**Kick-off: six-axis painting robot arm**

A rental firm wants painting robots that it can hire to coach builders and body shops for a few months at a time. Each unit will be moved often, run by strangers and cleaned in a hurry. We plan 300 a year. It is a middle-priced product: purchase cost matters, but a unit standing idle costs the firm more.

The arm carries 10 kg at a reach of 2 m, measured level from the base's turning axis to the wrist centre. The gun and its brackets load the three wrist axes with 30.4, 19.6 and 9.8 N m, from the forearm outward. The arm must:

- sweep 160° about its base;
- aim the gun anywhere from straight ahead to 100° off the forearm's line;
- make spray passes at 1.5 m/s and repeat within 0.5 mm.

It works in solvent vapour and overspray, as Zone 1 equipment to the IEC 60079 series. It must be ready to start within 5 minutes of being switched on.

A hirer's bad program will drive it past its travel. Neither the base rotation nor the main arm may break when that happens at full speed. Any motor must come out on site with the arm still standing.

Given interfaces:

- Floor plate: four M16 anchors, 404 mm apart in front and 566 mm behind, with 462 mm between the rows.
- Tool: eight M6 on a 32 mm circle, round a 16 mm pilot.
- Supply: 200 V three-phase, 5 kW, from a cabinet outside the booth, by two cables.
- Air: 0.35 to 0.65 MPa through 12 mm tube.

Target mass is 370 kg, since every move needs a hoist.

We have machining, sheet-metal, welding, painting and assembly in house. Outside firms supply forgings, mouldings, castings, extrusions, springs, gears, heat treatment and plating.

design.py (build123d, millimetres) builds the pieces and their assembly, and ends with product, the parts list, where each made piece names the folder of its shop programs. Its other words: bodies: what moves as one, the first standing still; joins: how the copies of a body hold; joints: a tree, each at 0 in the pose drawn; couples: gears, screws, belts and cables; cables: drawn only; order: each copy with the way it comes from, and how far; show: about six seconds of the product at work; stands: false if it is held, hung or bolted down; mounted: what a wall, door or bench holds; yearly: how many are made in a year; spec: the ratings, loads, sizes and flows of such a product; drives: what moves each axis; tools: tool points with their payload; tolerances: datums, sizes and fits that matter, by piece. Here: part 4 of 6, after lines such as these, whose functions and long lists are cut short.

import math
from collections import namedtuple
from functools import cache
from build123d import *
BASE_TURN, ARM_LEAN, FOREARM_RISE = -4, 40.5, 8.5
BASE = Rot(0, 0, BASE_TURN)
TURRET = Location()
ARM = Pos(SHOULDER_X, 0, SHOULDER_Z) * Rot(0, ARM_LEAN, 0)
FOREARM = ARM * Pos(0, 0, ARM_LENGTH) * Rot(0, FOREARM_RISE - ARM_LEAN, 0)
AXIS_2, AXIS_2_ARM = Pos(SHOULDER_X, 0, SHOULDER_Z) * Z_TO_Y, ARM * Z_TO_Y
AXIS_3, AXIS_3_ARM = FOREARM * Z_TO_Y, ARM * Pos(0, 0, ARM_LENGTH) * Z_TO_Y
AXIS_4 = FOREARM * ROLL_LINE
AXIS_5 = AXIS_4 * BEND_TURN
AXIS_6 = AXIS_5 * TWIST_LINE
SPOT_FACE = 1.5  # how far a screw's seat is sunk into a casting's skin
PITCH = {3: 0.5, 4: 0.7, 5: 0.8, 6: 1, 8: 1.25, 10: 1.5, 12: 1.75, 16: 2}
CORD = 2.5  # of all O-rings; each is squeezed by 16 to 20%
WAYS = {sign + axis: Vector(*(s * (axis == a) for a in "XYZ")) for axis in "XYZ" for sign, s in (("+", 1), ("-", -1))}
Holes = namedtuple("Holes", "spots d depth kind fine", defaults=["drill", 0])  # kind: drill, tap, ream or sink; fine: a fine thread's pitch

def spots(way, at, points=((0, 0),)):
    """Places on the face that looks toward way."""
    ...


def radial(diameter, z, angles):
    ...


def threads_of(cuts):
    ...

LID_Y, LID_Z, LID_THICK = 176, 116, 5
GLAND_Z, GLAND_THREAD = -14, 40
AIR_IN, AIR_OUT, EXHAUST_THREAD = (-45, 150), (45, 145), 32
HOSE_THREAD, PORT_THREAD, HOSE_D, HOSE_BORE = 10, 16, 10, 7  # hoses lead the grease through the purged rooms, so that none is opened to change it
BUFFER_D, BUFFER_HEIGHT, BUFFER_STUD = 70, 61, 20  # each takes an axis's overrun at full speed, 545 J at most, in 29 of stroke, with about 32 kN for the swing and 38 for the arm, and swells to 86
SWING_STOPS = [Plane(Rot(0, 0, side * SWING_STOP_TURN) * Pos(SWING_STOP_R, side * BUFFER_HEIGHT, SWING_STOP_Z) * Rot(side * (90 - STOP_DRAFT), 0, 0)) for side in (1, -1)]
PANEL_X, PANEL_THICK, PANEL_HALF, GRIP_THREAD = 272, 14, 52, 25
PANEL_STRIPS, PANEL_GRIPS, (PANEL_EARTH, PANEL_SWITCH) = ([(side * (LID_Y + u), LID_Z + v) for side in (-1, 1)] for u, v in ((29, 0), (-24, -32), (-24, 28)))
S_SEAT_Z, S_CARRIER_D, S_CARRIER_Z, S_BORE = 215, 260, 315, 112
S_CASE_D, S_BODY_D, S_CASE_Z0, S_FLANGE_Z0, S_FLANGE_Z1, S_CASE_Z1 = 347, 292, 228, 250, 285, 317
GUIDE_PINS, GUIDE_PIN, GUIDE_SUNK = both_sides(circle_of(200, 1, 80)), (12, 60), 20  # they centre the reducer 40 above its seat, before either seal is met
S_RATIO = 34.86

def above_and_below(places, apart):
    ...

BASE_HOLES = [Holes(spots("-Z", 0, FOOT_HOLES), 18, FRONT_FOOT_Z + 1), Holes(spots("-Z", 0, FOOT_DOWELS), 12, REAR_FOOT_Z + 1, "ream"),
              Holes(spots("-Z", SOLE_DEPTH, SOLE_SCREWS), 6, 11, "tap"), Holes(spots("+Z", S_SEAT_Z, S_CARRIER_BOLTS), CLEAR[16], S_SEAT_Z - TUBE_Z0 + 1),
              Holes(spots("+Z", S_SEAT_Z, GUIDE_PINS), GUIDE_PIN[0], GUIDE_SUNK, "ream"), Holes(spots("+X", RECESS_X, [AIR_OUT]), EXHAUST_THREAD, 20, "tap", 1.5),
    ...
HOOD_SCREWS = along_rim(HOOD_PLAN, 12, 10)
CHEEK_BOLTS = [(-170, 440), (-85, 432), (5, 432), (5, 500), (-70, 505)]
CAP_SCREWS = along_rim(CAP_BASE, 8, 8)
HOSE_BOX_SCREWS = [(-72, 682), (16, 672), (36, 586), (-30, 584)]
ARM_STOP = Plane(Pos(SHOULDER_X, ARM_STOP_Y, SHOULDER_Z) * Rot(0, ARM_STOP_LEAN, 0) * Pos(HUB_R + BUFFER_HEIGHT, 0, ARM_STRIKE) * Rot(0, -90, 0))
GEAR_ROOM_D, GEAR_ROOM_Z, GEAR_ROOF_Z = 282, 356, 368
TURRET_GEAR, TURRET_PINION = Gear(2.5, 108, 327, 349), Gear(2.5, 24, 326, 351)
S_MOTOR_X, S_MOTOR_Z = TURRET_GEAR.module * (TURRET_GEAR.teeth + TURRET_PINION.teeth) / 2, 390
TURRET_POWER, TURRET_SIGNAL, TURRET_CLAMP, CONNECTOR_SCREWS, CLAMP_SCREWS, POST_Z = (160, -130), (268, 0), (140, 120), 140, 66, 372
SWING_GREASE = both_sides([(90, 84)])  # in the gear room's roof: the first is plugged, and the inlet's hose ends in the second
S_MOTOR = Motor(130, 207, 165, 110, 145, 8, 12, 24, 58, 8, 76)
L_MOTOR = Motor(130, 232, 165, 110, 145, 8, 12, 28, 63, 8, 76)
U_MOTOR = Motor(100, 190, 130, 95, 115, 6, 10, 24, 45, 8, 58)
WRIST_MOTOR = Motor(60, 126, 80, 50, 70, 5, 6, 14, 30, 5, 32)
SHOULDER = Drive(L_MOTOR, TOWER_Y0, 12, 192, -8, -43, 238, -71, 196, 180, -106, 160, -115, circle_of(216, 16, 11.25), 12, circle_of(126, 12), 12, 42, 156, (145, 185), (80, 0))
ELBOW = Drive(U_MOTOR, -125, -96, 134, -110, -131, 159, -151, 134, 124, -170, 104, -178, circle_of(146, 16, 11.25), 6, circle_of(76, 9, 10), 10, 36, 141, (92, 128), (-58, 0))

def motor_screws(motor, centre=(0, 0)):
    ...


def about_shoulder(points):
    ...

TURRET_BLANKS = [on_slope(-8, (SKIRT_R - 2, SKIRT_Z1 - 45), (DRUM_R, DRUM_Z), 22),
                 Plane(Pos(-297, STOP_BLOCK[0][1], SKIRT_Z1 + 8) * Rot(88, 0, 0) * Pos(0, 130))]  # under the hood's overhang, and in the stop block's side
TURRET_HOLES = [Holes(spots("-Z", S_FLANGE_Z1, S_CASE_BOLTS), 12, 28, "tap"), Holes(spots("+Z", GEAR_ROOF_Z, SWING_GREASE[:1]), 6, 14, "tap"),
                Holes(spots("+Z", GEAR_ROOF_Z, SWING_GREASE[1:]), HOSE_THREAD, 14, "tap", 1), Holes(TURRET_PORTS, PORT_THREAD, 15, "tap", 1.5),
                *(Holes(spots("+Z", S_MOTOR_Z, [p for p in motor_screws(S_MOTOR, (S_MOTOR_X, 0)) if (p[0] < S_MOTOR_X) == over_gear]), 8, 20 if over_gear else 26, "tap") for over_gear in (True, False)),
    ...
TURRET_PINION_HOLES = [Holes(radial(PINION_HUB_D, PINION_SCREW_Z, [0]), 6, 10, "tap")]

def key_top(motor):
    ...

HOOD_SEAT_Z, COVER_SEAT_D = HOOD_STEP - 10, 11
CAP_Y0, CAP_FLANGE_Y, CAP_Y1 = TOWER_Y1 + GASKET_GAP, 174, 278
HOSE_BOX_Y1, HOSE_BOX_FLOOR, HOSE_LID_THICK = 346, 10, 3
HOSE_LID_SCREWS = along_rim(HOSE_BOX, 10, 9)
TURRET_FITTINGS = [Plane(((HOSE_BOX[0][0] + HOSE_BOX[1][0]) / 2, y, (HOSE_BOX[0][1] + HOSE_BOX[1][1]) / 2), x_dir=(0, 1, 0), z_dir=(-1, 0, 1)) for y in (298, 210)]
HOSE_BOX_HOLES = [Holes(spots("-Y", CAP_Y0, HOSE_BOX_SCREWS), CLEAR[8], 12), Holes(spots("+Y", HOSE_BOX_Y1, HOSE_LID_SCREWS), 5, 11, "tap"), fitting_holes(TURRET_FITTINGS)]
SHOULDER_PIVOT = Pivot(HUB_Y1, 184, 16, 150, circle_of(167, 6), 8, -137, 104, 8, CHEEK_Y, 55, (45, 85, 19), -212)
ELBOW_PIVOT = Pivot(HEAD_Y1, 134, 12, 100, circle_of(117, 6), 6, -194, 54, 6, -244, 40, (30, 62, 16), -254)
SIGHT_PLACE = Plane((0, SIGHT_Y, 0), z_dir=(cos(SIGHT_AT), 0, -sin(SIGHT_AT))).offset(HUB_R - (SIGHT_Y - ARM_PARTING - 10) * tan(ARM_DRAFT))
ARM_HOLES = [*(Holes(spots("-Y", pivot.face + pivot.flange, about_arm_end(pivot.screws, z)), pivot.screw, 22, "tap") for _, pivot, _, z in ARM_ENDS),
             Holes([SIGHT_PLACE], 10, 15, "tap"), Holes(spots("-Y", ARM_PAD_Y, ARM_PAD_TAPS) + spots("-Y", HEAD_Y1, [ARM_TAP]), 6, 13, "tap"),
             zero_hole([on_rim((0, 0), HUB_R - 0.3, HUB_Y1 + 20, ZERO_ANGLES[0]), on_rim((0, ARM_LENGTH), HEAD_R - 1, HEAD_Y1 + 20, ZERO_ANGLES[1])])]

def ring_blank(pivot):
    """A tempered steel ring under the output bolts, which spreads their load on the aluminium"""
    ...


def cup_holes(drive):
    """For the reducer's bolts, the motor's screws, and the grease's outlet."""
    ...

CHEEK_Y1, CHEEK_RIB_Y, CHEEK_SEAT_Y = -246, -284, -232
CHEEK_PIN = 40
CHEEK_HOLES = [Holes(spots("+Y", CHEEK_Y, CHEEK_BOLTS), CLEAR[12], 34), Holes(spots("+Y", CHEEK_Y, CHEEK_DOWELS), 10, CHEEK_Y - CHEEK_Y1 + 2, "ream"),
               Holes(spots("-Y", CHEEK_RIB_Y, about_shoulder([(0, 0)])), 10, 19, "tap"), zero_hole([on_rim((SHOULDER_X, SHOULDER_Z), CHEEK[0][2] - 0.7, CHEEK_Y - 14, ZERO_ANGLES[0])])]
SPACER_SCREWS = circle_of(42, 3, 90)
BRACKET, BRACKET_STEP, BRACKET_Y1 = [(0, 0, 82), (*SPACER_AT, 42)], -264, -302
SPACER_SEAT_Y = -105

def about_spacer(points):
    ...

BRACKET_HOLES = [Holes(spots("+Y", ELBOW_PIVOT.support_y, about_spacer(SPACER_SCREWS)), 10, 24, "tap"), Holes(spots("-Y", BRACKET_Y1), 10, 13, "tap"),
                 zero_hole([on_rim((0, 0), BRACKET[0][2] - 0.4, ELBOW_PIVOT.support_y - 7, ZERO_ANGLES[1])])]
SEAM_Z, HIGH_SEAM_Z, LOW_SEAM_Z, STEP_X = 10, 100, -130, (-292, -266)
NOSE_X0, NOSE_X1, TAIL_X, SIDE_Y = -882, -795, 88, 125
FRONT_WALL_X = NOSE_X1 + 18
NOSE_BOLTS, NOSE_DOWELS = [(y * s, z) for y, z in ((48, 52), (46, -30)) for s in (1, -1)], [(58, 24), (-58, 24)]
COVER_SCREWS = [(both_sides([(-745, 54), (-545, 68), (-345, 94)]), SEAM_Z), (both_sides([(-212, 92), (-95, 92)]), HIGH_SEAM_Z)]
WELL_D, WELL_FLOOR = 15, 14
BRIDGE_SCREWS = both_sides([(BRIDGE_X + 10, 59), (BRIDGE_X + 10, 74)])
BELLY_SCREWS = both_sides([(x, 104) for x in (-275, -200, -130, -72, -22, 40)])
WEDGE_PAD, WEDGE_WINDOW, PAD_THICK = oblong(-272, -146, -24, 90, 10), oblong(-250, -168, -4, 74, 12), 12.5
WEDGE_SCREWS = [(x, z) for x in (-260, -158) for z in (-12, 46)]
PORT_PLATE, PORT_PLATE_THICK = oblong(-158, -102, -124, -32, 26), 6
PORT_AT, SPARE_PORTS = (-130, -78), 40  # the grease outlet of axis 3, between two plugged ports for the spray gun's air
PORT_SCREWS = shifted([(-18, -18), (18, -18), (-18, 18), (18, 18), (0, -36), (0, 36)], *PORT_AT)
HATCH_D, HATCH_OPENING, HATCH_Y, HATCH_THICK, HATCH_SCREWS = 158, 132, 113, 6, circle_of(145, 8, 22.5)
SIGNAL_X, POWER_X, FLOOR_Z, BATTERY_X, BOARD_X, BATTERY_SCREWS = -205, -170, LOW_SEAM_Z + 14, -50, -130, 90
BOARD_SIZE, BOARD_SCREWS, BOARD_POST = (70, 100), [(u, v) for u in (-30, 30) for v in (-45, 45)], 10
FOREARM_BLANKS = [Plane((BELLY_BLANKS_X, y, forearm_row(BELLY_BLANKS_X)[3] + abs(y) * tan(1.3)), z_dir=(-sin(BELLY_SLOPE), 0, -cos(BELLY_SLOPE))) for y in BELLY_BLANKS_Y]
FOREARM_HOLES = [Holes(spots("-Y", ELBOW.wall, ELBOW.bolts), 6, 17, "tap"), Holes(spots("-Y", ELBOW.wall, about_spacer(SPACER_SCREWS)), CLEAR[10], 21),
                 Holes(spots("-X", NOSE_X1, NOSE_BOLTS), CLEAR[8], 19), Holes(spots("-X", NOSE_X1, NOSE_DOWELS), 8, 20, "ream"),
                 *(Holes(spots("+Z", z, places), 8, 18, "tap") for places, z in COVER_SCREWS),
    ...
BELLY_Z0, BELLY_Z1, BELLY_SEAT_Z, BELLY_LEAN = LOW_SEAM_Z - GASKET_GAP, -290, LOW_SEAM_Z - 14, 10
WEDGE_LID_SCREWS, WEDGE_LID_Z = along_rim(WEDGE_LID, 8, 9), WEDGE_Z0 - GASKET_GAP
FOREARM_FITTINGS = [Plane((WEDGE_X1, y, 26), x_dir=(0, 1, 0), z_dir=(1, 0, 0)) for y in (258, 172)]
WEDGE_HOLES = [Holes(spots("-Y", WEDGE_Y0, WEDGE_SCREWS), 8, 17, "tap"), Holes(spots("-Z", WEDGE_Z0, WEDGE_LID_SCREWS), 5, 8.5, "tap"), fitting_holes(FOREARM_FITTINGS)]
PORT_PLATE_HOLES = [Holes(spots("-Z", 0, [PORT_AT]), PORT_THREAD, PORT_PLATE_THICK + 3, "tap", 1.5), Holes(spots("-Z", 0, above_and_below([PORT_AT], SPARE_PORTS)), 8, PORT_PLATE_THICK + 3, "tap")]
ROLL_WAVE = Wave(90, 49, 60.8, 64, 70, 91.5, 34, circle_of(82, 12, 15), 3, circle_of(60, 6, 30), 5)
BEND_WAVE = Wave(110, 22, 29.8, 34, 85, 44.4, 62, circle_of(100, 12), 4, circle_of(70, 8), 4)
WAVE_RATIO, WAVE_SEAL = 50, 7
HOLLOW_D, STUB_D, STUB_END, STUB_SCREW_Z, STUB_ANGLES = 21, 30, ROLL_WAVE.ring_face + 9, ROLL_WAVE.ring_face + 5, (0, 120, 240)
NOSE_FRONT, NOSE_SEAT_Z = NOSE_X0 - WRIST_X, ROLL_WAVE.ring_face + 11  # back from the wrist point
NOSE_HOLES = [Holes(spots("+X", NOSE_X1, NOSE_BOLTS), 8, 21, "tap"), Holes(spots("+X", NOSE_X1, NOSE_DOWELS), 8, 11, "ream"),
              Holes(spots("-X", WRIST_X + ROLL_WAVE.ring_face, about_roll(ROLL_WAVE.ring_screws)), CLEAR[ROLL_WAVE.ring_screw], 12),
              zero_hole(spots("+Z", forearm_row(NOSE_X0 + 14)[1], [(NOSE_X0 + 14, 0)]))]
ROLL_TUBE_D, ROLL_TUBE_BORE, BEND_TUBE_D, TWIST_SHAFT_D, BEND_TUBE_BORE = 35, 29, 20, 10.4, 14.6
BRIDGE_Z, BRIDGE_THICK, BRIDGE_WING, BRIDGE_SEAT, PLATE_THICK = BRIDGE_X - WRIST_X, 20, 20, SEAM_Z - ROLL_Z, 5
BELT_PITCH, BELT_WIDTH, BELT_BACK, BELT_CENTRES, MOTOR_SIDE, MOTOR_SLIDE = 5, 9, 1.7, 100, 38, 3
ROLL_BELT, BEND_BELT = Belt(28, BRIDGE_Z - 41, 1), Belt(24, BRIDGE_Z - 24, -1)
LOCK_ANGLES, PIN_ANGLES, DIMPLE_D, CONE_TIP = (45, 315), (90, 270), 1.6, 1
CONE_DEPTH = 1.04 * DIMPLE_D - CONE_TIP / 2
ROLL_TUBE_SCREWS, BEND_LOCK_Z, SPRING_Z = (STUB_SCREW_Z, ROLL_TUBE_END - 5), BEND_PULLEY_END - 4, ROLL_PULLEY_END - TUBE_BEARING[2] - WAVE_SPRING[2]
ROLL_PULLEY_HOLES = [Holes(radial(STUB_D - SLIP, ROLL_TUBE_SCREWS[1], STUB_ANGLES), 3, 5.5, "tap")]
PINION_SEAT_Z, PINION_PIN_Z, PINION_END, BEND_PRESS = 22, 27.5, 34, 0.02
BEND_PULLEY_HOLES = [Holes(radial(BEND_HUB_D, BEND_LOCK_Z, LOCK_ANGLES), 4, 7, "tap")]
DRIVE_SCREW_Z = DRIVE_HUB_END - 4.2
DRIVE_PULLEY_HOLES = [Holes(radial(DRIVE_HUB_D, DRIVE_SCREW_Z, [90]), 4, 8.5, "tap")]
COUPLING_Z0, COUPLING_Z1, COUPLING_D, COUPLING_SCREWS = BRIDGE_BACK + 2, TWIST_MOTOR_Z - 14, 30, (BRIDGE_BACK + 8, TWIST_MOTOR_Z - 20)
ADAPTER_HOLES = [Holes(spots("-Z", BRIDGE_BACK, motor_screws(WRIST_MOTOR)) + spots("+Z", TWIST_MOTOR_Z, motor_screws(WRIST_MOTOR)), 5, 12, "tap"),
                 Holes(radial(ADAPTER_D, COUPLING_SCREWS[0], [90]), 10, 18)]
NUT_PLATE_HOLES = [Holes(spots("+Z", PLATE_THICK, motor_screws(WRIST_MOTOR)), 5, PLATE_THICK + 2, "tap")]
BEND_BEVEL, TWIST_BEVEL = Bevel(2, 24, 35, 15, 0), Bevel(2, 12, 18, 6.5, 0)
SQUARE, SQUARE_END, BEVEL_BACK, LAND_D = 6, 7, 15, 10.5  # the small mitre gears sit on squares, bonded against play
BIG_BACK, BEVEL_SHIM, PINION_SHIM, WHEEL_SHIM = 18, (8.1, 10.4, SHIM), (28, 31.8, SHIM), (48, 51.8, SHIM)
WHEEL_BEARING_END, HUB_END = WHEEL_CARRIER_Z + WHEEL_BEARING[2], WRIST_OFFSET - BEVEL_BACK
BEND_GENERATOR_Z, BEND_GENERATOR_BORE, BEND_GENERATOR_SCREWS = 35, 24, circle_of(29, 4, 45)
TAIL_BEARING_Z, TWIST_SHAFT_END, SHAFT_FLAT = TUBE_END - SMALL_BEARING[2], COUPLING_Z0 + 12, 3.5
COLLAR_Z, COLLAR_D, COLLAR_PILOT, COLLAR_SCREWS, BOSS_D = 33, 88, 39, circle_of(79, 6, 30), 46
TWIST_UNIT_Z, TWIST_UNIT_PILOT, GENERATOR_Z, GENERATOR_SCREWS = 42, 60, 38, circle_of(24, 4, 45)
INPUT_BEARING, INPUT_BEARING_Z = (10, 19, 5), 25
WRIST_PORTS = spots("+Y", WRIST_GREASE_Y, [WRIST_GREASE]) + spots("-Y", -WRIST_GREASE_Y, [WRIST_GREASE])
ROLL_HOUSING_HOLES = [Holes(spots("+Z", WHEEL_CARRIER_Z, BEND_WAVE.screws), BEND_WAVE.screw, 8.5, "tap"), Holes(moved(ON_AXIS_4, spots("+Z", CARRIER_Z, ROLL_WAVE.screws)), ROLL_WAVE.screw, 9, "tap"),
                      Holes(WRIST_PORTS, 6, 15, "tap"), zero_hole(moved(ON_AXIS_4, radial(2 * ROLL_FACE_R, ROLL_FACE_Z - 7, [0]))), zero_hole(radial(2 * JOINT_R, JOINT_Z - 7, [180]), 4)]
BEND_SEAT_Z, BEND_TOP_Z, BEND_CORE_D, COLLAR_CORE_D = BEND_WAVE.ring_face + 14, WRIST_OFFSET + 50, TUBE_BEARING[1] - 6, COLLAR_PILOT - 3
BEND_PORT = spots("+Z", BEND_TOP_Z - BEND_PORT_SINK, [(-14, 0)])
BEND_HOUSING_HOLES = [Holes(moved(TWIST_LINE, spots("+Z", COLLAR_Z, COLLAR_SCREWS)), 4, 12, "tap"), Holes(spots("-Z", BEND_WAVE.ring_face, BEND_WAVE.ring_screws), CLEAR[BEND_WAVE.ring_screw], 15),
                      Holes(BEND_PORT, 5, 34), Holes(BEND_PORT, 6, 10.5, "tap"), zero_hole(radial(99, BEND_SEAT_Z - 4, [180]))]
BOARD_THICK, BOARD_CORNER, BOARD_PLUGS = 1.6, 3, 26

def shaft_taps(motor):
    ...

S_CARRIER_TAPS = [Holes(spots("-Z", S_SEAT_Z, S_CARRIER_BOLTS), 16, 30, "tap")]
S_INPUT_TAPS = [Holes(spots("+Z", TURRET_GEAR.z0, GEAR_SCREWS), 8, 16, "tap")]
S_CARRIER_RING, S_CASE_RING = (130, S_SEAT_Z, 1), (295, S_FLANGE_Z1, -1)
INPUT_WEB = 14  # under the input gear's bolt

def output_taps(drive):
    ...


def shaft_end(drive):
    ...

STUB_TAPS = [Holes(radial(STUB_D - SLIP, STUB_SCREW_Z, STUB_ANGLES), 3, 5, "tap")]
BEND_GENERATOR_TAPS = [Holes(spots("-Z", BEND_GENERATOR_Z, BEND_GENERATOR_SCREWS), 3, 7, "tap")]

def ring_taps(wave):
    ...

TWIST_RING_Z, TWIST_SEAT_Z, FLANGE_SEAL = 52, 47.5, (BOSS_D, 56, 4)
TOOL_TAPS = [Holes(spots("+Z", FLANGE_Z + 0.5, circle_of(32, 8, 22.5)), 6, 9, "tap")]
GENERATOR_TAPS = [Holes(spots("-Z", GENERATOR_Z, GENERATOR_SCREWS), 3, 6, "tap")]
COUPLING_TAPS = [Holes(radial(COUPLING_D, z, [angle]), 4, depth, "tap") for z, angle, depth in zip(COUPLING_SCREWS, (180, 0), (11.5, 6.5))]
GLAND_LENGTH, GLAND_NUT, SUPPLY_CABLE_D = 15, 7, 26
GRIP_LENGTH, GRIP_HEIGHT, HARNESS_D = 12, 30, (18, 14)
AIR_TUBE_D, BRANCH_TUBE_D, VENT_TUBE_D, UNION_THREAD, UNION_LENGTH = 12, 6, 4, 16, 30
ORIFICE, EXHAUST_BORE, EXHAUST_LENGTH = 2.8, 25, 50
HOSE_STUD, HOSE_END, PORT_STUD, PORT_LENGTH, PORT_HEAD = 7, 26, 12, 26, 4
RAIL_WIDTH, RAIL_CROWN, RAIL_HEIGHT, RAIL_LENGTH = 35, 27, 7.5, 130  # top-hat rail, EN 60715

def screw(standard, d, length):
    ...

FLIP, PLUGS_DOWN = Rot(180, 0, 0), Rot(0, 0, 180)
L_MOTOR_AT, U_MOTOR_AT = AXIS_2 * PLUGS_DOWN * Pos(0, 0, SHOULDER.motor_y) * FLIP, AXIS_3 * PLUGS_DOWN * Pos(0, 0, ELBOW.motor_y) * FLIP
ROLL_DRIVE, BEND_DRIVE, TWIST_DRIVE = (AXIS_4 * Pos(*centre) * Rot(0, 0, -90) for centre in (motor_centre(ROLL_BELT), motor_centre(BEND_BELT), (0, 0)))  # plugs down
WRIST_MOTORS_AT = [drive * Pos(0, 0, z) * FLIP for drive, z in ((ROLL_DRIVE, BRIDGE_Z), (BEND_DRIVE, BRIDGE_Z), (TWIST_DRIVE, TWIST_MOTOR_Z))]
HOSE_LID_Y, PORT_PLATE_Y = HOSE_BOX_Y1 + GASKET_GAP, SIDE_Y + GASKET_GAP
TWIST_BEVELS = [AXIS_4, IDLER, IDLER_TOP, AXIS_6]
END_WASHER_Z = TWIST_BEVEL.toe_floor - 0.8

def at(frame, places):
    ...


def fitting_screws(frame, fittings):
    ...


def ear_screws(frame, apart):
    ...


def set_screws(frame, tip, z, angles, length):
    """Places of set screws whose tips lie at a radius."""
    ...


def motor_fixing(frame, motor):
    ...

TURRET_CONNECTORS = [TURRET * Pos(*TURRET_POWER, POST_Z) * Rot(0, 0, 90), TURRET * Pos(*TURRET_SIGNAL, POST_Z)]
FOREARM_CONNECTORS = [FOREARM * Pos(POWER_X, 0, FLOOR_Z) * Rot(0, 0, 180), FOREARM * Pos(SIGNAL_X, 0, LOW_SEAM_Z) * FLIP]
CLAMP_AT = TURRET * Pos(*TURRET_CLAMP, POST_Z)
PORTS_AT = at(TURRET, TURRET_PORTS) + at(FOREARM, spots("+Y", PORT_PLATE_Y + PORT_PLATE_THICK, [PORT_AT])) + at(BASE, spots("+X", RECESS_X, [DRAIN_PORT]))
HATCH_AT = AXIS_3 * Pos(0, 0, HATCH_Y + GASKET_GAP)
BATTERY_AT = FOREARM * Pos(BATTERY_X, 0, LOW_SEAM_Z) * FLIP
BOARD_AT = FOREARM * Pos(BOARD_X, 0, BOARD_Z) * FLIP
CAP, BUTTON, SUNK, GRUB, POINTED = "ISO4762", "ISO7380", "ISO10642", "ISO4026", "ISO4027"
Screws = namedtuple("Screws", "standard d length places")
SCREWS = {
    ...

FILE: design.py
    "Turret connector screw": Screws(CAP, 5, 16, [p for frame in TURRET_CONNECTORS for p in ear_screws(frame, CONNECTOR_SCREWS)]),
    "Harness clamp screw": Screws(CAP, 5, 16, ear_screws(CLAMP_AT, CLAMP_SCREWS)),
    "Gear room plug": Screws(BUTTON, 6, 10, at(TURRET, spots("+Z", GEAR_ROOF_Z, SWING_GREASE[:1]))),
    "Grease port plug": Screws(GRUB, 10, 10, [port * Pos(0, 0, PORT_HEAD) for port in PORTS_AT]),
    "Air port plug": Screws(GRUB, 8, 8, at(FOREARM, spots("+Y", PORT_PLATE_Y + PORT_PLATE_THICK, above_and_below([PORT_AT], SPARE_PORTS)))),
    "Turret blanking screw": Screws(BUTTON, 8, 12, at(TURRET, TURRET_BLANKS)),
    "Hood screw": Screws(CAP, 6, 35, at(TURRET, spots("+Z", HOOD_SEAT_Z, HOOD_SCREWS))),
    "Shoulder cap screw": Screws(CAP, 6, 25, at(TURRET, spots("+Y", CAP_FLANGE_Y - SPOT_FACE, CAP_SCREWS))),
    "Conduit box screw": Screws(CAP, 8, 30, at(TURRET, spots("+Y", CAP_Y0 + HOSE_BOX_FLOOR, HOSE_BOX_SCREWS))),
    "Conduit lid screw": Screws(BUTTON, 5, 12, at(TURRET, spots("+Y", HOSE_LID_Y + HOSE_LID_THICK, HOSE_LID_SCREWS))),
    "Turret fitting screw": Screws(CAP, 4, 12, fitting_screws(TURRET, TURRET_FITTINGS)),
    "Shoulder motor screw": Screws(CAP, 8, 30, motor_fixing(L_MOTOR_AT, L_MOTOR)),
    "Shoulder input bolt": Screws(CAP, 8, 30, at(AXIS_2, spots("-Z", shaft_end(SHOULDER) - INPUT_WEB))),
    "Shoulder case bolt": Screws(CAP, 12, 55, at(AXIS_2, spots("-Z", SHOULDER.flange_y, SHOULDER.bolts))),
    "Shoulder output bolt": Screws(CAP, 12, 55, at(AXIS_2_ARM, spots("-Z", ring_blank(SHOULDER_PIVOT).start, SHOULDER.output_bolts))),
    "Shoulder pivot screw": Screws(CAP, 8, 20, at(AXIS_2_ARM, spots("-Z", SHOULDER_PIVOT.face + 8.5, SHOULDER_PIVOT.screws))),
    "Cheek bolt": Screws(CAP, 12, 55, at(TURRET, spots("-Y", CHEEK_SEAT_Y, CHEEK_BOLTS))),
    "Cheek grease plug": Screws(BUTTON, 10, 12, at(TURRET, spots("-Y", CHEEK_RIB_Y, about_shoulder([(0, 0)])))),
    "Hub sight plug": Screws(BUTTON, 10, 10, at(ARM, [SIGHT_PLACE])),
    "Elbow motor screw": Screws(CAP, 6, 22, motor_fixing(U_MOTOR_AT, U_MOTOR)),
    "Elbow input bolt": Screws(CAP, 8, 30, at(AXIS_3, spots("-Z", shaft_end(ELBOW) - INPUT_WEB))),
    "Elbow case bolt": Screws(CAP, 6, 40, at(AXIS_3, spots("-Z", ELBOW.flange_y, ELBOW.bolts))),
    "Elbow output bolt": Screws(CAP, 10, 45, at(AXIS_3_ARM, spots("-Z", ring_blank(ELBOW_PIVOT).start, ELBOW.output_bolts))),
    "Elbow pivot screw": Screws(CAP, 6, 20, at(AXIS_3_ARM, spots("-Z", ELBOW_PIVOT.face + 6.5, ELBOW_PIVOT.screws))),
    "Bracket grease plug": Screws(GRUB, 10, 10, at(FOREARM, spots("-Y", BRACKET_Y1))),
    "Spacer bolt": Screws(CAP, 10, 160, at(FOREARM, spots("+Y", SPACER_SEAT_Y, about_spacer(SPACER_SCREWS)))),
    "Nose bolt": Screws(CAP, 8, 35, at(FOREARM, spots("+X", FRONT_WALL_X, NOSE_BOLTS))),
    "Bridge screw": Screws(CAP, 8, 35, at(FOREARM, spots("+Z", SEAM_Z + BRIDGE_WING, BRIDGE_SCREWS))),
    "Top cover screw": Screws(CAP, 8, 30, [p for places, z in COVER_SCREWS for p in at(FOREARM, spots("+Z", z + WELL_FLOOR, places))]),
    "Belly cover screw": Screws(CAP, 6, 25, at(FOREARM, spots("-Z", BELLY_SEAT_Z, BELLY_SCREWS))),
    "Forearm box screw": Screws(CAP, 8, 25, at(FOREARM, spots("-Y", SIDE_Y - PAD_THICK, WEDGE_SCREWS))),
    "Forearm fitting screw": Screws(CAP, 4, 12, fitting_screws(FOREARM, FOREARM_FITTINGS)),
    "Forearm lid screw": Screws(BUTTON, 5, 12, at(FOREARM, spots("-Z", WEDGE_LID_Z - HOSE_LID_THICK, WEDGE_LID_SCREWS))),
    "Forearm blanking screw": Screws(GRUB, 5, 6, at(FOREARM, [place.offset(-0.5) for place in FOREARM_BLANKS])),
    "Air port screw": Screws(BUTTON, 5, 16, at(FOREARM, spots("+Y", PORT_PLATE_Y + PORT_PLATE_THICK, PORT_SCREWS))),
    "Hatch screw": Screws(SUNK, 5, 16, at(HATCH_AT, spots("+Z", HATCH_THICK, HATCH_SCREWS))),
    "Forearm connector screw": Screws(CAP, 5, 16, [p for frame in FOREARM_CONNECTORS for p in ear_screws(frame, CONNECTOR_SCREWS)]),
    "Battery screw": Screws(CAP, 5, 16, ear_screws(BATTERY_AT, BATTERY_SCREWS)),
    "Board screw": Screws(CAP, 3, 18, at(BOARD_AT, spots("+Z", BOARD_THICK, BOARD_SCREWS))),
    "Adapter screw": Screws(CAP, 5, 35, at(AXIS_4, spots("-Z", BRIDGE_Z - PLATE_THICK, motor_screws(WRIST_MOTOR)))),
    "Wrist motor screw": Screws(CAP, 5, 16, [p for motor in WRIST_MOTORS_AT for p in motor_fixing(motor, WRIST_MOTOR)]),
    "Drive pulley set screw": Screws(GRUB, 4, 6, [p for drive in (ROLL_DRIVE, BEND_DRIVE) for p in set_screws(drive, WRIST_MOTOR.shaft / 2, DRIVE_SCREW_Z, [90], 6)]),
    "Coupling set screw": Screws(GRUB, 4, 6, set_screws(TWIST_DRIVE, SHAFT_FLAT, COUPLING_SCREWS[0], [180], 6) + set_screws(TWIST_DRIVE, key_top(WRIST_MOTOR), COUPLING_SCREWS[1], [0], 6)),
    "Roll tube screw": Screws(BUTTON, 3, 6, [p for z in ROLL_TUBE_SCREWS for p in at(AXIS_4, radial(ROLL_TUBE_D, z, STUB_ANGLES))]),
    "Bend pulley set screw": Screws(POINTED, 4, 8, set_screws(AXIS_4, BEND_TUBE_D / 2 - CONE_DEPTH, BEND_LOCK_Z, LOCK_ANGLES, 8)),
    "Roll reducer screw": Screws(CAP, ROLL_WAVE.screw, 25, at(AXIS_4, spots("+Z", ROLL_WAVE.seat, ROLL_WAVE.screws))),
    "Bend reducer screw": Screws(CAP, BEND_WAVE.screw, 18, at(AXIS_5, spots("+Z", BEND_WAVE.seat, BEND_WAVE.screws))),
    "Roll ring screw": Screws(CAP, ROLL_WAVE.ring_screw, 20, at(AXIS_4, spots("+Z", NOSE_SEAT_Z, ROLL_WAVE.ring_screws))),
    "Bend ring screw": Screws(CAP, BEND_WAVE.ring_screw, 20, at(AXIS_5, spots("+Z", BEND_SEAT_Z, BEND_WAVE.ring_screws))),
    "Bend wheel screw": Screws(CAP, 3, 25, at(AXIS_5, spots("-Z", BEND_BEVEL.toe_floor, BEND_GENERATOR_SCREWS))),
    "Generator screw": Screws(CAP, 3, 8, at(AXIS_6, spots("-Z", GENERATOR_Z - 3, GENERATOR_SCREWS))),
    "Collar screw": Screws(CAP, 4, 25, at(AXIS_6, spots("+Z", TWIST_SEAT_Z, COLLAR_SCREWS))),
    "Bevel screw with thread lock": Screws(CAP, 3, 8, [gear * Pos(0, 0, END_WASHER_Z) * FLIP for gear in TWIST_BEVELS]),
    "Roll grease plug": Screws(GRUB, 6, 8, at(AXIS_5, [port.offset(-1) for port in WRIST_PORTS])),
    "Bend grease plug": Screws(GRUB, 6, 8, at(AXIS_5, BEND_PORT)),
}


def screws(name):
    standard, d, length, places = SCREWS[name]
    return [place * screw(standard, d, length) for place in places]


# ---------------------------------------------------------------- what each piece is
BLUE = "#0650b4 paint"
ALUMINIUM, GEAR_STEEL, SHAFT_STEEL = "aluminium A356", "case-hardening steel 16MnCr5", "alloy steel 42CrMo4"  # the foundry tempers the A356 to T6 and seals its pores
MADE = [  # material, finish, pieces
    (ALUMINIUM, BLUE, ["Base", "Turret", "Hood", "Shoulder cap", "Turret conduit box", "Shoulder cheek", "Lower arm", "Elbow bracket", "Forearm", "Forearm cover", "Belly cover",
                       "Forearm conduit box", "Nose", "Roll housing", "Bend housing"]),
    ("mild steel S235", BLUE, ["Sole plate", "Gland lid"]),
    ("mild steel S235", "zinc steel", ["Motor plate", "Motor nut plate"]),
    ("aluminium 5052-H32", BLUE, ["Conduit box lid", "Forearm box lid", "Air port plate", "Elbow motor hatch"]),
    ("aluminium 6061-T6", BLUE, ["Elbow spacer"]),
    ("aluminium 6061-T6", "aluminium", ["Shoulder motor flange", "Elbow motor flange", "Bearing bridge", "Twist motor adapter", "Roll tube", "Pinion carrier", "Wheel carrier"]),
    ("rubber FKM", "black rubber", ["Sole gasket", "Gland lid gasket", "Hood gasket", "Shoulder cap gasket", "Conduit box gasket", "Conduit lid gasket", "Front seam gasket", "Hatch gasket",
                                    "Rear seam gasket", "Belly gasket", "Forearm box gasket", "Forearm lid gasket", "Air port gasket"]),
    ("foam", "black rubber", ["Step gasket", "Nose gasket"]),  # closed-cell FKM sponge
    (GEAR_STEEL, "steel", ["Turret gear", "Turret pinion", "Bend pinion", "Bend wheel", "Twist bevel gear"]),
    ("aluminium 7075-T6", "aluminium", ["Roll pulley", "Roll drive pulley", "Bend pulley", "Bend drive pulley"]),
    (SHAFT_STEEL, "steel", ["Cable tube", "Swing load ring", "Shoulder load ring", "Elbow load ring", "Grease tube", "Bend tube", "Twist shaft", "Idler shaft", "Twist input shaft", "Wheel sleeve", "Tube spacer"]),
    (SHAFT_STEEL, BLUE, ["Shoulder pivot", "Elbow pivot"]),
    ("stainless steel 303", "stainless steel", ["Collar"]),
    ("FR4", "green", ["Battery board"])]

TAPPED = {"Base": BASE_HOLES, "Turret": TURRET_HOLES, "Turret pinion": TURRET_PINION_HOLES, "Turret conduit box": HOSE_BOX_HOLES, "Lower arm": ARM_HOLES, "Shoulder cheek": CHEEK_HOLES,
          "Shoulder motor flange": cup_holes(SHOULDER), "Elbow motor flange": cup_holes(ELBOW), "Elbow bracket": BRACKET_HOLES, "Forearm": FOREARM_HOLES, "Nose": NOSE_HOLES,
          "Forearm conduit box": WEDGE_HOLES, "Air port plate": PORT_PLATE_HOLES, "Motor nut plate": NUT_PLATE_HOLES, "Twist motor adapter": ADAPTER_HOLES, "Roll housing": ROLL_HOUSING_HOLES,
          "Bend housing": BEND_HOUSING_HOLES, "Roll pulley": ROLL_PULLEY_HOLES, "Bend pulley": BEND_PULLEY_HOLES, "Roll drive pulley": DRIVE_PULLEY_HOLES, "Bend drive pulley": DRIVE_PULLEY_HOLES}


def male(d, pitch, length):
    return [{"male": True, "d": d, "pitch": pitch, "from": (0, 0, 0), "to": (0, 0, -length)}]


def female(d, pitch, length):
    return [{"male": False, "d": d, "pitch": pitch, "from": (0, 0, length), "to": (0, 0, 0)}]


def bought(name, grams, material="steel", finish=None, **more):
    return {"bought": name, "grams": grams, "material": material, "finish": finish or material, **more}


def motor_pieces(axis, motor, name, brake, grams):
    name = f"AC servo motor 200 V {name} with shaft seal, absolute encoder and 24 V brake {brake} N m"
    return {f"{axis} motor stator": bought(name, round(0.75 * grams), finish="black paint"), f"{axis} motor rotor": bought(name, round(0.25 * grams), threads=threads_of(shaft_taps(motor)))}


def bearing_pieces(place, name, grams=None):
    return {f"{place} bearing {side} ring": bought(name, round(share * grams)) if grams else {"bought": name} for side, share in (("inner", 0.4), ("outer", 0.6))}


def seal(size, grams):
    return bought(f"FKM shaft seal {size}", grams, "rubber FKM", "black rubber")


def rubber_ring(bore):
    return bought(f"FKM O-ring {bore} x {CORD}", round(bore / 35), "rubber FKM", "black rubber")


def standard_screw(s):
    if s.standard == POINTED:
        return bought(f"cone point set screw ISO 4027 M{s.d} x {s.length}", 0.5, threads=male(s.d, PITCH[s.d], s.length - (s.d - CONE_TIP) / 2))
    return {"bought": f"{s.standard} M{s.d}x{s.length}"}


SWING_REDUCER = "hollow cycloidal reducer size 200C, 34.86:1, with main bearings, its flange chamfered and ground for a seal"
SHOULDER_REDUCER = "cycloidal reducer size 160N, 156:1, with main bearings"
ELBOW_REDUCER = "cycloidal reducer size 42N, 141:1, with main bearings"
ROLL_REDUCER = "long hollow-shaft strain wave reducer size 20, 50:1, 33/73 N m, with crossed roller bearing for 187 N m and input bearings"
BEND_REDUCER = "flat hollow strain wave reducer size 25, 50:1, 27/69 N m, with crossed roller bearing for 129 N m"
TWIST_REDUCER = "flat strain wave reducer size 20, 50:1, 17/39 N m, with crossed roller bearing for 91 N m and shaft seal"
BOUGHT = {
    **motor_pieces("Swing", S_MOTOR, "1.8 kW 11.5 N m", 19.6, 11000), **motor_pieces("Shoulder", L_MOTOR, "3 kW 9.8 N m", 20, 13000),
    **motor_pieces("Elbow", U_MOTOR, "1.5 kW 4.9 N m", 7.8, 6000), **motor_pieces("Wrist", WRIST_MOTOR, "400 W 1.27 N m", 1.27, 1700),
    "Swing reducer carrier": bought(SWING_REDUCER, 28000, threads=threads_of(S_CARRIER_TAPS)), "Swing reducer case": bought(SWING_REDUCER, 24000),
    "Swing reducer input": bought(SWING_REDUCER, 4000, threads=threads_of(S_INPUT_TAPS)),
    "Shoulder reducer case": bought(SHOULDER_REDUCER, 8500), "Shoulder reducer input": bought(SHOULDER_REDUCER, 900),
    "Shoulder reducer output": bought(SHOULDER_REDUCER, 12700, threads=threads_of(output_taps(SHOULDER))),
    "Elbow reducer case": bought(ELBOW_REDUCER, 2700), "Elbow reducer input": bought(ELBOW_REDUCER, 400), "Elbow reducer output": bought(ELBOW_REDUCER, 3200, threads=threads_of(output_taps(ELBOW))),
    "Roll reducer case": bought(ROLL_REDUCER, 380), "Roll reducer ring": bought(ROLL_REDUCER, 790, threads=threads_of(ring_taps(ROLL_WAVE))),
    "Roll reducer input": bought(ROLL_REDUCER, 210, threads=threads_of(STUB_TAPS)),
    "Bend reducer case": bought(BEND_REDUCER, 420), "Bend reducer ring": bought(BEND_REDUCER, 360, threads=threads_of(ring_taps(BEND_WAVE))),
    "Bend wave generator": bought(BEND_REDUCER, 130, threads=threads_of(BEND_GENERATOR_TAPS)), "Twist reducer case": bought(TWIST_REDUCER, 540),
    "Tool flange": bought(TWIST_REDUCER, 220, threads=threads_of(TOOL_TAPS)), "Wave generator": bought(TWIST_REDUCER, 70, threads=threads_of(GENERATOR_TAPS)),
    "Flange seal": bought(TWIST_REDUCER, 4, "rubber FKM", "black rubber"),
    "Twist coupling": bought("bellows coupling 30 x 34, 4.5 N m, bores 8 and 14 with keyway", 45, "aluminium", threads=threads_of(COUPLING_TAPS)),
    **bearing_pieces("Cheek", "ball bearing 6209 C4 45 x 85 x 19", 410), **bearing_pieces("Bracket", "ball bearing 6206 C4 30 x 62 x 16", 200),
    **bearing_pieces("Tube", "BEARING 6804"), **bearing_pieces("Mitre", "BEARING 688"), **bearing_pieces("Input", "BEARING 6800"),  # 2RS, to keep the grease in the wrist
    **bearing_pieces("Wheel", "ball bearing 6808 40 x 52 x 7", 33), **bearing_pieces("Middle", "shielded ball bearing 6700 10 x 15 x 4", 2),
    "Tube circlip": bought("circlip DIN 471 20 x 1.2", 1.3, "spring steel", "blackened steel", flexible=True),
    "Preload wave washer": bought("wave spring washer 27.5 x 31.5 x 0.4, 4 high when free, 50 N at 2.5", 0.6, "spring steel", "steel", flexible=True),
    **{f"{place} shim": bought("shim ring {:g} x {:g} x {:g}, from a set of 0.2 to 0.8".format(*size), grams)
       for place, size, grams in (("Bevel", BEVEL_SHIM, 0.1), ("Pinion", PINION_SHIM, 0.7), ("Wheel", WHEEL_SHIM, 1.2))},
    "Turret ring seal": seal("347 x 380 x 18, machined to order", 520), "Cable tube seal": seal("70 x 90 x 10", 35), "Shoulder input seal": seal("42 x 58 x 8", 14), "Elbow input seal": seal("36 x 52 x 8", 12),
    "Cheek seal": seal("55 x 85 x 8", 34), "Bracket seal": seal("40 x 62 x 7", 16), "Roll seal": seal("70 x 90 x 7", 26), "Bend seal": seal("85 x 110 x 7", 40),
    "Swing carrier O-ring": rubber_ring(S_CARRIER_RING[0]), "Swing case O-ring": rubber_ring(S_CASE_RING[0]),
    **{f"{axis} {face} O-ring": rubber_ring(bore) for axis, unit in (("Shoulder", SHOULDER), ("Elbow", ELBOW)) for face, bore in zip(("output", "case"), unit.o_rings)},
    "Grease tube seal": seal("15 x 35 x 7", 9),
    **{f"{axis} belt": bought(f"antistatic timing belt {2 * BELT_CENTRES + BELT_PITCH * run.teeth}-5M-{BELT_WIDTH}", 12, "rubber CR", "black rubber") for axis, run in (("Roll", ROLL_BELT), ("Bend", BEND_BELT))},
    "Cable gland": bought("Ex cable gland M40 x 1.5", 320, "brass", "nickel", threads=male(GLAND_THREAD, 1.5, GLAND_LENGTH)),
    "Gland nut": bought("gland lock nut M40 x 1.5", 40, "brass", "nickel", threads=female(GLAND_THREAD, 1.5, GLAND_NUT)),
    "Harness grip": bought("cable gland M25 x 1.5 for 13 to 18 mm", 60, "brass", "nickel", threads=male(GRIP_THREAD, 1.5, GRIP_LENGTH)),
    "Purge air fitting": bought(f"push-in bulkhead union M16 x 1.5 for 12 mm tube, with a {ORIFICE} mm orifice", 55, "brass", "nickel", threads=male(16, 1.5, UNION_THREAD)),
    "Exhaust valve": bought("purge exhaust and relief valve M32 x 1.5, bore 25, opens at 1 kPa, with spark barrier and flow switch 24 V 0.1 A", 210, "aluminium", BLUE,
                            threads=male(EXHAUST_THREAD, 1.5, UNION_THREAD)),
    "Grease hose end": bought("crimped hose end M10 x 1 for 10 mm hose", 14, "brass", "nickel", threads=male(HOSE_THREAD, 1, HOSE_STUD)),
    "Grease port": bought("push-in bulkhead socket M16 x 1.5 for 10 mm hose, tapped M10", 30, "brass", BLUE,
                          threads=male(PORT_THREAD, 1.5, PORT_STUD) + threads_of([Holes(spots("+Z", PORT_HEAD), 10, 13, "tap")])),
    "Vent fitting": bought("bulkhead union M10 x 1 with filter, for 4 mm tube", 25, "brass", "nickel", threads=male(10, 1, UNION_THREAD)),
    "Harness clamp": bought("two-way cable clamp for 18 and 14 mm", 35, "PA6", "black plastic"), "Battery holder": bought("screw-on holder for one C-size pack", 20, "ABS", "black plastic"),
    "Conduit fitting": bought("flanged fitting with seal and split cable grip for corrugated conduit 76", 130, "PA6", "black plastic"),
    **{f"{place} buffer": bought("co-polyester profile damper 70 x 61, stroke 29, 590 J in an emergency stop, with M12 screw", 190, "TPE", "black rubber", threads=male(12, PITCH[12], BUFFER_STUD))
       for place in ("Swing", "Arm")},
    "Terminal rail": bought(f"top-hat rail EN 60715 {RAIL_WIDTH} x {RAIL_HEIGHT}, {RAIL_LENGTH} long", 45, finish="zinc steel"),
    "Power terminal strip": bought("clip-on terminals 500 V: 6 of 10 mm2 57 A, 3 of 4 mm2 32 A, 11 two-deck of 1.5 mm2 16 A, and 2 end clamps", 290, "PA6", "grey plastic"),
    "Signal terminal strip": bought("clip-on terminals 500 V: 20 two-deck of 1.5 mm2 16 A, and 2 end clamps", 150, "PA6", "blue plastic"),
    "Turret power connector": bought("modular connector 500 V with 2 keyed plugs, each of 3 poles 40 A, 17 poles 16 A and earth", 380, "PA6", "orange plastic"),
    "Turret signal connector": bought("screened modular connector with 4 keyed plugs, 36 + 28 + 2 x 6 poles, 50 V", 260, "PA6", "blue plastic"),
    "Forearm power connector": bought("modular connector 500 V with 5 keyed plugs: 3 poles 40 A + 17 of 16 A, 3 of 40 A + 3 of 10 A, and three of 6 poles 16 A", 440, "PA6", "orange plastic"),
    "Forearm signal connector": bought("screened modular connector with 6 keyed plugs, 28 + 4 x 6 + 12 poles, 50 V", 240, "PA6", "blue plastic"),
    "Air branch": bought("push-in branch, 12 mm through with two of 6 mm", 22, "PA6", "black plastic"),
    "Pressure switch": bought("purge pressure switch 50 Pa, 24 V 0.1 A", 120, "aluminium"),
    "Encoder battery": bought("primary lithium battery pack 3.6 V 8 Ah with protection and plug", 60, "ABS", "black plastic"),
    "Board spacer": bought("nylon spacer 3.2 x 6 x 10", 1, "PA6", "white plastic"), "Bevel washer": bought("washer DIN 9021 3.2 x 9 x 0.8", 0.3), "Earth washer": {"bought": "ISO7089 M8"},
    "Cover stop washer": {"bought": "ISO7089 M8"}, "Cheek dowel": {"bought": f"ISO2338 10x{CHEEK_PIN}"}, "Nose dowel": {"bought": "ISO2338 8x20"},
    "Swing guide pin": {"bought": "ISO2338 {}x{}".format(*GUIDE_PIN)}, "Tube pin": bought("spring pin ISO 8752 3 x 6", 0.2, "spring steel", "steel"),
    **{name: standard_screw(s) for name, s in SCREWS.items()}}
BOUGHT["Earth screw"]["finish"] = "zinc steel"
for name in ("Hatch screw", "Turret blanking screw", "Forearm blanking screw", "Roll grease plug", "Bracket grease plug", "Air port plug"):
    BOUGHT[name]["finish"] = BLUE
PIECES = {name: {"folder": name.lower().replace(" ", "_"), "material": material, "finish": finish} for material, finish, names in MADE for name in names}
for name, cuts in TAPPED.items():
    PIECES[name]["threads"] = threads_of(cuts)


def copies(*names):
    """Copies by name: all of a kind of screw, the one that is numbered, or else the only one."""
    return [copy for name in names for copy in ([f"{name}-{k + 1}" for k in range(len(SCREWS[name].places))] if name in SCREWS else [name if name[-1].isdigit() else f"{name}-1"])]


def several(name, count):
    return [f"{name}-{k + 1}" for k in range(count)]


def rings(place, number=1):
    return f"{place} bearing inner ring-{number}", f"{place} bearing outer ring-{number}"


def bevel_set(number):
    return f"Bevel shim-{number}", f"Twist bevel gear-{number}", f"Bevel washer-{number}", f"Bevel screw with thread lock-{number}"


STOP_WASHERS = several("Cover stop washer", len(SCREWS["Top cover screw"].places))
BODIES = {
    "base": copies("Base"),
    "turret": copies("Turret", "Swing reducer case", "Swing case bolt", "Cable tube seal", "Swing motor stator", "Swing motor screw", "Turret power connector", "Turret signal connector",
                     "Turret connector screw", "Hood gasket", "Hood", "Hood screw", "Shoulder cap gasket", "Shoulder cap", "Shoulder cap screw", "Conduit box gasket", "Turret conduit box",
                     "Conduit box screw", "Conduit lid gasket", "Conduit box lid", "Conduit lid screw", *several("Conduit fitting", 2), "Turret fitting screw", "Arm buffer", "Shoulder motor flange",
                     "Shoulder input seal", "Shoulder motor stator", "Shoulder motor screw", "Shoulder reducer case", "Shoulder case bolt", "Cheek bearing outer ring", "Cheek seal", "Shoulder cheek",
                     *several("Cheek dowel", 2), "Cheek bolt", "Cheek grease plug", "Swing case O-ring", "Shoulder case O-ring", "Gear room plug", *several("Grease hose end", 2),
                     *several("Grease port", 2), *several("Grease port plug", 2), "Harness clamp", "Harness clamp screw", "Air branch-1", "Turret blanking screw"),
    "lower arm": copies("Lower arm", "Shoulder reducer output", "Shoulder output O-ring", "Shoulder output bolt", "Shoulder pivot", "Shoulder pivot screw", "Cheek bearing inner ring", "Hub sight plug",
                        "Elbow reducer output", "Elbow output O-ring", "Elbow output bolt", "Elbow pivot", "Elbow pivot screw", "Bracket bearing inner ring", "Shoulder load ring", "Elbow load ring",
                        *several("Grease tube", 2), *several("Grease tube seal", 2)),
    "forearm": copies("Forearm", "Elbow reducer case", "Elbow case bolt", "Elbow motor flange", "Elbow input seal", "Elbow motor stator", "Elbow motor screw", "Bracket bearing outer ring",
                      "Bracket seal", "Elbow bracket", "Elbow spacer", "Spacer bolt", *several("Front seam gasket", 2), *several("Step gasket", 2), "Rear seam gasket", "Nose gasket",
                      *STOP_WASHERS, "Forearm cover", "Top cover screw", "Belly gasket", "Belly cover", "Belly cover screw", "Forearm box gasket", "Forearm conduit box", "Forearm box screw",
                      "Conduit fitting-3", "Conduit fitting-4", "Forearm fitting screw", "Air port gasket", "Air port plate", "Air port screw", "Forearm box lid", "Forearm lid gasket",
                      "Forearm lid screw", "Forearm blanking screw", "Forearm power connector", "Forearm signal connector", "Air branch-2", "Bracket grease plug", "Forearm connector screw",
                      "Encoder battery", "Battery screw", *several("Board spacer", 4), "Battery board", "Board screw", "Battery holder", "Elbow case O-ring", "Grease hose end-3",
                      "Grease port-3", "Grease port plug-3", "Air port plug", "Hatch gasket",
                      "Elbow motor hatch", "Hatch screw", "Bearing bridge", "Bridge screw", "Tube bearing outer ring-3", "Motor plate", "Twist motor adapter", "Adapter screw",
                      *several("Wrist motor stator", 3), "Wrist motor screw", *several("Motor nut plate", 2), "Roll belt", "Bend belt", "Nose", *several("Nose dowel", 2), "Nose bolt",
                      "Roll reducer ring", "Roll ring screw"),
    "roll housing": copies("Roll housing", "Roll reducer case", "Bend reducer case", "Roll reducer screw", "Bend reducer screw", "Roll seal", "Bend seal", "Pinion carrier", "Pinion shim",
                           "Tube bearing outer ring-1", "Wheel carrier", "Wheel shim", "Wheel bearing outer ring", "Roll grease plug"),
    "bend housing": copies("Bend housing", "Bend reducer ring", "Bend ring screw", "Bend grease plug", "Collar", "Twist reducer case", "Flange seal", "Collar screw", "Mitre bearing outer ring-4",
                           "Input bearing outer ring", "Tube bearing outer ring-4"),
    "flange": copies("Tool flange"),
    "swing input": copies("Swing reducer input", "Turret gear", "Turret gear screw"),
    "swing rotor": copies("Swing motor rotor", "Turret pinion", "Pinion set screw"),
    "shoulder rotor": copies("Shoulder motor rotor", "Shoulder reducer input", "Shoulder input bolt"),
    "elbow rotor": copies("Elbow motor rotor", "Elbow reducer input", "Elbow input bolt"),
    "roll shaft": copies("Roll tube", "Roll reducer input", "Roll tube screw", "Roll pulley", "Preload wave washer", "Tube bearing outer ring-2"),
    "roll rotor": copies("Wrist motor rotor-1", "Roll drive pulley", "Drive pulley set screw-1"),
    "bend input": copies("Bend wheel", "Bend wave generator", "Bend wheel screw", "Wheel sleeve", "Wheel bearing inner ring", "Tube bearing inner ring-4", "Mitre bearing outer ring-2",
                         "Mitre bearing outer ring-3"),
    "bend shaft": copies("Bend tube", "Bend pinion", *several("Tube pin", 2), "Bend pulley", "Bend pulley set screw", *several("Tube bearing inner ring", 3), "Mitre bearing outer ring-1",
                         "Mitre bearing outer ring-5", "Middle bearing outer ring", "Tube spacer", "Tube circlip"),
    "bend rotor": copies("Wrist motor rotor-2", "Bend drive pulley", "Drive pulley set screw-2"),
    "twist input": copies("Twist input shaft", "Wave generator", "Generator screw", "Mitre bearing inner ring-4", "Input bearing inner ring", *bevel_set(4)),
    "idler": copies("Idler shaft", "Mitre bearing inner ring-2", "Mitre bearing inner ring-3", *bevel_set(2), *bevel_set(3)),
    "twist shaft": copies("Twist shaft", "Twist coupling", "Coupling set screw", "Wrist motor rotor-3", "Mitre bearing inner ring-1", "Mitre bearing inner ring-5", "Middle bearing inner ring", *bevel_set(1))}
PRESSED = [("Cable tube", "Base"), ("Turret ring seal", "Base"), ("Cable tube seal", "Turret"), ("Shoulder input seal", "Shoulder motor flange"), ("Elbow input seal", "Elbow motor flange"),
           ("Cheek seal", "Shoulder cheek"), ("Bracket seal", "Elbow bracket"), ("Roll seal", "Roll housing"), ("Bend seal", "Roll housing"),
           *((seal_copy, "Lower arm") for seal_copy in several("Grease tube seal", 2)), *zip(several("Grease tube", 2), ("Shoulder pivot", "Elbow pivot")),
           ("Cheek bearing outer ring", "Shoulder cheek"), ("Bracket bearing outer ring", "Elbow bracket"),
           *((ring_copy, "Bend tube") for ring_copy in several("Tube bearing inner ring", 3)), ("Tube bearing outer ring-1", "Pinion carrier"),
           ("Tube bearing inner ring-4", "Bend wheel"), ("Wheel bearing inner ring", "Bend wheel"), ("Middle bearing inner ring", "Twist shaft"),
           *zip(several("Mitre bearing outer ring", 4), ("Bend pinion", "Bend wheel", "Bend wheel", "Collar")), ("Input bearing outer ring", "Collar"), ("Input bearing inner ring", "Twist input shaft"),
           *zip(several("Mitre bearing inner ring", 5), ("Twist shaft", "Idler shaft", "Idler shaft", "Twist input shaft", "Twist shaft")),
           *((pin, "Base") for pin in several("Swing guide pin", 2)), *((pin, "Turret") for pin in several("Cheek dowel", 2)), *((pin, "Nose") for pin in several("Nose dowel", 2)),
           ("Bend tube", "Bend pinion"), *((pin, "Bend pinion") for pin in several("Tube pin", 2))]
GLUED = [*((strip, "Forearm") for strip in (*several("Step gasket", 2), "Nose gasket")), *zip(several("Twist bevel gear", 4), ("Twist shaft", "Idler shaft", "Idler shaft", "Twist input shaft")),
         ("Wheel bearing outer ring", "Wheel carrier")]
SNAPPED = [("Tube circlip", "Bend tube"), ("Power terminal strip", "Terminal rail-1"), ("Signal terminal strip", "Terminal rail-2")]


# ---------------------------------------------------------------- how it moves
def way(frame, direction=(0, 0, 1)):
    return tuple(round(v, 6) for v in (frame * Pos(direction)).position - frame.position)


def hinge(name, on, moves, frame, z=0, limits=None):
    return {"name": name, "type": "hinge", "on": on, "moves": moves, "at": tuple((frame * Pos(0, 0, z)).position), "axis": way(frame), **({"range": limits} if limits else {})}


def spindle(name, on, frame, z):
    return hinge(name, on, name, frame, z)


def couple(follows, drive, ratio, follower, driver, **more):
    return {"follows": follows, "drive": drive, "ratio": ratio, "between": copies(follower, driver), **more}


def drive(joint, motor, number, gives, ratio, bears, speed, efficiency=0.8, **more):
    """Rated and peak torque at a joint: what the motor gives, but no more than the gearing bears, to which the controller limits the current."""
    rated, peak = (round(min(torque * ratio * efficiency, limit)) for torque, limit in zip(gives, bears))
    return {"joint": joint, "by": [f"{motor} motor stator-{number}", f"{motor} motor rotor-{number}"], "rated": rated, "peak": peak, "speed": speed, "brake": True, **more}


SPUR_RATIO = TURRET_GEAR.teeth / TURRET_PINION.teeth
BETWEEN_ARMS = 90 - ARM_LEAN + FOREARM_RISE
JOINTS = [hinge("swing", "base", "turret", TURRET, S_FLANGE_Z0, [BASE_TURN - 90, BASE_TURN + 90]),
          hinge("shoulder", "turret", "lower arm", AXIS_2, SHOULDER.case_y, [-100 - ARM_LEAN, 50 - ARM_LEAN]),
          hinge("elbow", "lower arm", "forearm", AXIS_3, ELBOW.case_y, [23 - BETWEEN_ARMS, 181 - BETWEEN_ARMS]),
          hinge("roll", "forearm", "roll housing", AXIS_4, ROLL_WAVE.z1, [-260, 260]),
          hinge("bend", "roll housing", "bend housing", AXIS_5, BEND_WAVE.z1, [-270, 270]),
          hinge("twist", "bend housing", "flange", AXIS_6, TWIST_RING_Z, [-260, 260]),
          spindle("swing input", "turret", TURRET, S_CARRIER_Z), spindle("swing rotor", "turret", TURRET * Pos(S_MOTOR_X, 0), S_MOTOR_Z),
          spindle("shoulder rotor", "turret", AXIS_2, SHOULDER.motor_y), spindle("elbow rotor", "forearm", AXIS_3, ELBOW.motor_y),
          spindle("roll shaft", "forearm", AXIS_4, ROLL_WAVE.z1), spindle("roll rotor", "forearm", ROLL_DRIVE, BRIDGE_Z),
          spindle("bend input", "roll housing", AXIS_5, WHEEL_BEARING_END), spindle("bend shaft", "roll housing", AXIS_4, PINION_END), spindle("bend rotor", "forearm", BEND_DRIVE, BRIDGE_Z),
          spindle("twist input", "bend housing", AXIS_6, INPUT_BEARING_Z), spindle("idler", "bend housing", AXIS_5, BEVEL_BACK), spindle("twist shaft", "roll housing", AXIS_4, BEVEL_BACK)]
# The nested shafts also turn with the wrist axes ahead of them, which the controller makes good; each couple gives its own axis's share
COUPLES = [couple("swing input", "swing", -S_RATIO, "Swing reducer input", "Swing reducer carrier", unit=True),
           couple("swing rotor", "swing input", -SPUR_RATIO, "Turret pinion", "Turret gear"),
           couple("shoulder rotor", "shoulder", SHOULDER.ratio, "Shoulder reducer input", "Shoulder reducer output", unit=True),
           couple("elbow rotor", "elbow", -ELBOW.ratio, "Elbow reducer input", "Elbow reducer output", unit=True),
           couple("roll shaft", "roll", -WAVE_RATIO, "Roll reducer input", "Roll reducer case", unit=True),
           couple("roll rotor", "roll shaft", 1, "Roll drive pulley", "Roll pulley", belt="Roll belt-1"),
           couple("bend input", "bend", WAVE_RATIO + 1, "Bend wave generator", "Bend reducer ring", unit=True),
           couple("bend shaft", "bend input", -1, "Bend pinion", "Bend wheel"),
           couple("bend rotor", "bend shaft", 1, "Bend drive pulley", "Bend pulley", belt="Bend belt-1"),
           couple("twist input", "twist", -WAVE_RATIO, "Wave generator", "Tool flange", unit=True),
           couple("idler", "twist input", 1, "Twist bevel gear-3", "Twist bevel gear-4"),
           couple("twist shaft", "idler", -1, "Twist bevel gear-1", "Twist bevel gear-2")]
DRIVES = [drive("swing", "Swing", 1, (11.5, 28.7), S_RATIO * SPUR_RATIO, (1960, 4900), 100), drive("shoulder", "Shoulder", 1, (9.8, 29.4), SHOULDER.ratio, (1600, 4000), 80),
          drive("elbow", "Elbow", 1, (4.9, 14.7), ELBOW.ratio, (412, 1029), 110), drive("roll", "Wrist", 1, (1.27, 3.8), WAVE_RATIO, (33, 73), 450, 0.7),
          drive("bend", "Wrist", 2, (1.27, 3.8), WAVE_RATIO + 1, (27, 69), 450, 0.65, **{"with": "roll"}),
          drive("twist", "Wrist", 3, (1.27, 3.8), WAVE_RATIO, (15, 30), 550, 0.65, **{"with": "roll"})]  # it turns with the bend too


# ---------------------------------------------------------------- order of assembly
def start(*names):
    return {"put": [name if name[0] == "@" else copy for name in names for copy in copies(name)]}


def put(frame, side, travel, *names):
    return {**start(*names), "from": way(frame, WAYS[side]), "travel": travel}


def lead(frame, moves, *names):
    """Several straight moves, from the place outward."""
    return {**start(*names), "path": [way(frame, move) for move in moves]}


def fasten(name, numbers=None, reach=2):
    """Steps that drive a kind of screw home, one for each direction that they come from; reach: how far beyond their length."""
    steps = {}
    for k, place in enumerate(SCREWS[name].places, 1):
        if not numbers or k in numbers:
            steps.setdefault(way(place), []).append(f"{name}-{k}")
    return [{"put": names, "from": direction, "travel": SCREWS[name].length + reach} for direction, names in steps.items()]


def group(name, *steps):
    return {"group": name, "steps": list(steps)}


def on_to_panels(*names):
    """In through the middle of each gland lid's opening, and aside to the rail's place."""
    return [lead(BASE, [(58, 0, 0), (0, math.copysign(LID_Y, y) - y, 0), (100, 0, 0)], name) for name, (y, _) in zip(names, PANEL_STRIPS)]


def drive_unit(axis, number, frame):
    return group(f"{axis} drive", start(f"{axis} motor flange"), put(frame, "-Z", 60, f"{axis} input seal"), put(frame, "+Z", 20, f"Grease hose end-{number}"), put(frame, "-Z", 20, f"{axis} case O-ring"),
                 put(frame, "-Z", 80, f"{axis} reducer case", f"{axis} reducer output", f"{axis} reducer input"), put(frame, "-Z", 20, f"{axis} output O-ring"),
                 put(frame, "+Z", 80, f"{axis} motor stator", f"{axis} motor rotor"), *fasten(f"{axis} motor screw"), *fasten(f"{axis} input bolt", reach=60))


def mitre_gear(number, travel=30):
    return *(put(TWIST_BEVELS[number - 1], "-Z", travel, copy) for copy in bevel_set(number)[:-1]), *fasten("Bevel screw with thread lock", [number])


def wrist_motor(axis, number, driven, set_screw, screw_number):
    return group(f"{axis} motor", start(f"Wrist motor stator-{number}", f"Wrist motor rotor-{number}"), put(AXIS_4, "-Z", 40, driven), *fasten(set_screw, [screw_number]))


# Bare faces that bound a purged or greased room get flange sealant, and so do the gaskets' corners at the forearm's step: not drawn
ORDER = [
    start("Base"), put(BASE, "+Z", 120, "Cable tube"), put(BASE, "+Z", 120, *several("Swing guide pin", 2)), put(BASE, "+Z", 160, "Turret ring seal"),
    *(put(BASE * stop.location, "+Z", 30, f"Swing buffer-{k}") for k, stop in enumerate(SWING_STOPS, 1)),
    group("swing reducer", start("Swing reducer carrier", "Swing reducer case", "Swing reducer input"), put(TURRET, "+Z", 30, "Turret gear"), *fasten("Turret gear screw"),
          put(TURRET, "+Z", 80, "Swing case O-ring"), put(TURRET, "-Z", 20, "Swing carrier O-ring")),
    group("turret", start("Turret"), put(TURRET, "-Z", 160, "Cable tube seal"), put(TURRET, "-Z", 150, "@swing reducer"), *fasten("Swing case bolt"),
          put(ARM_STOP.location, "+Z", 40, "Arm buffer"), *fasten("Turret blanking screw"), put(TURRET, "+Z", 220, "Grease hose end-1"), put(PORTS_AT[0], "+Z", 30, "Grease port-1")),
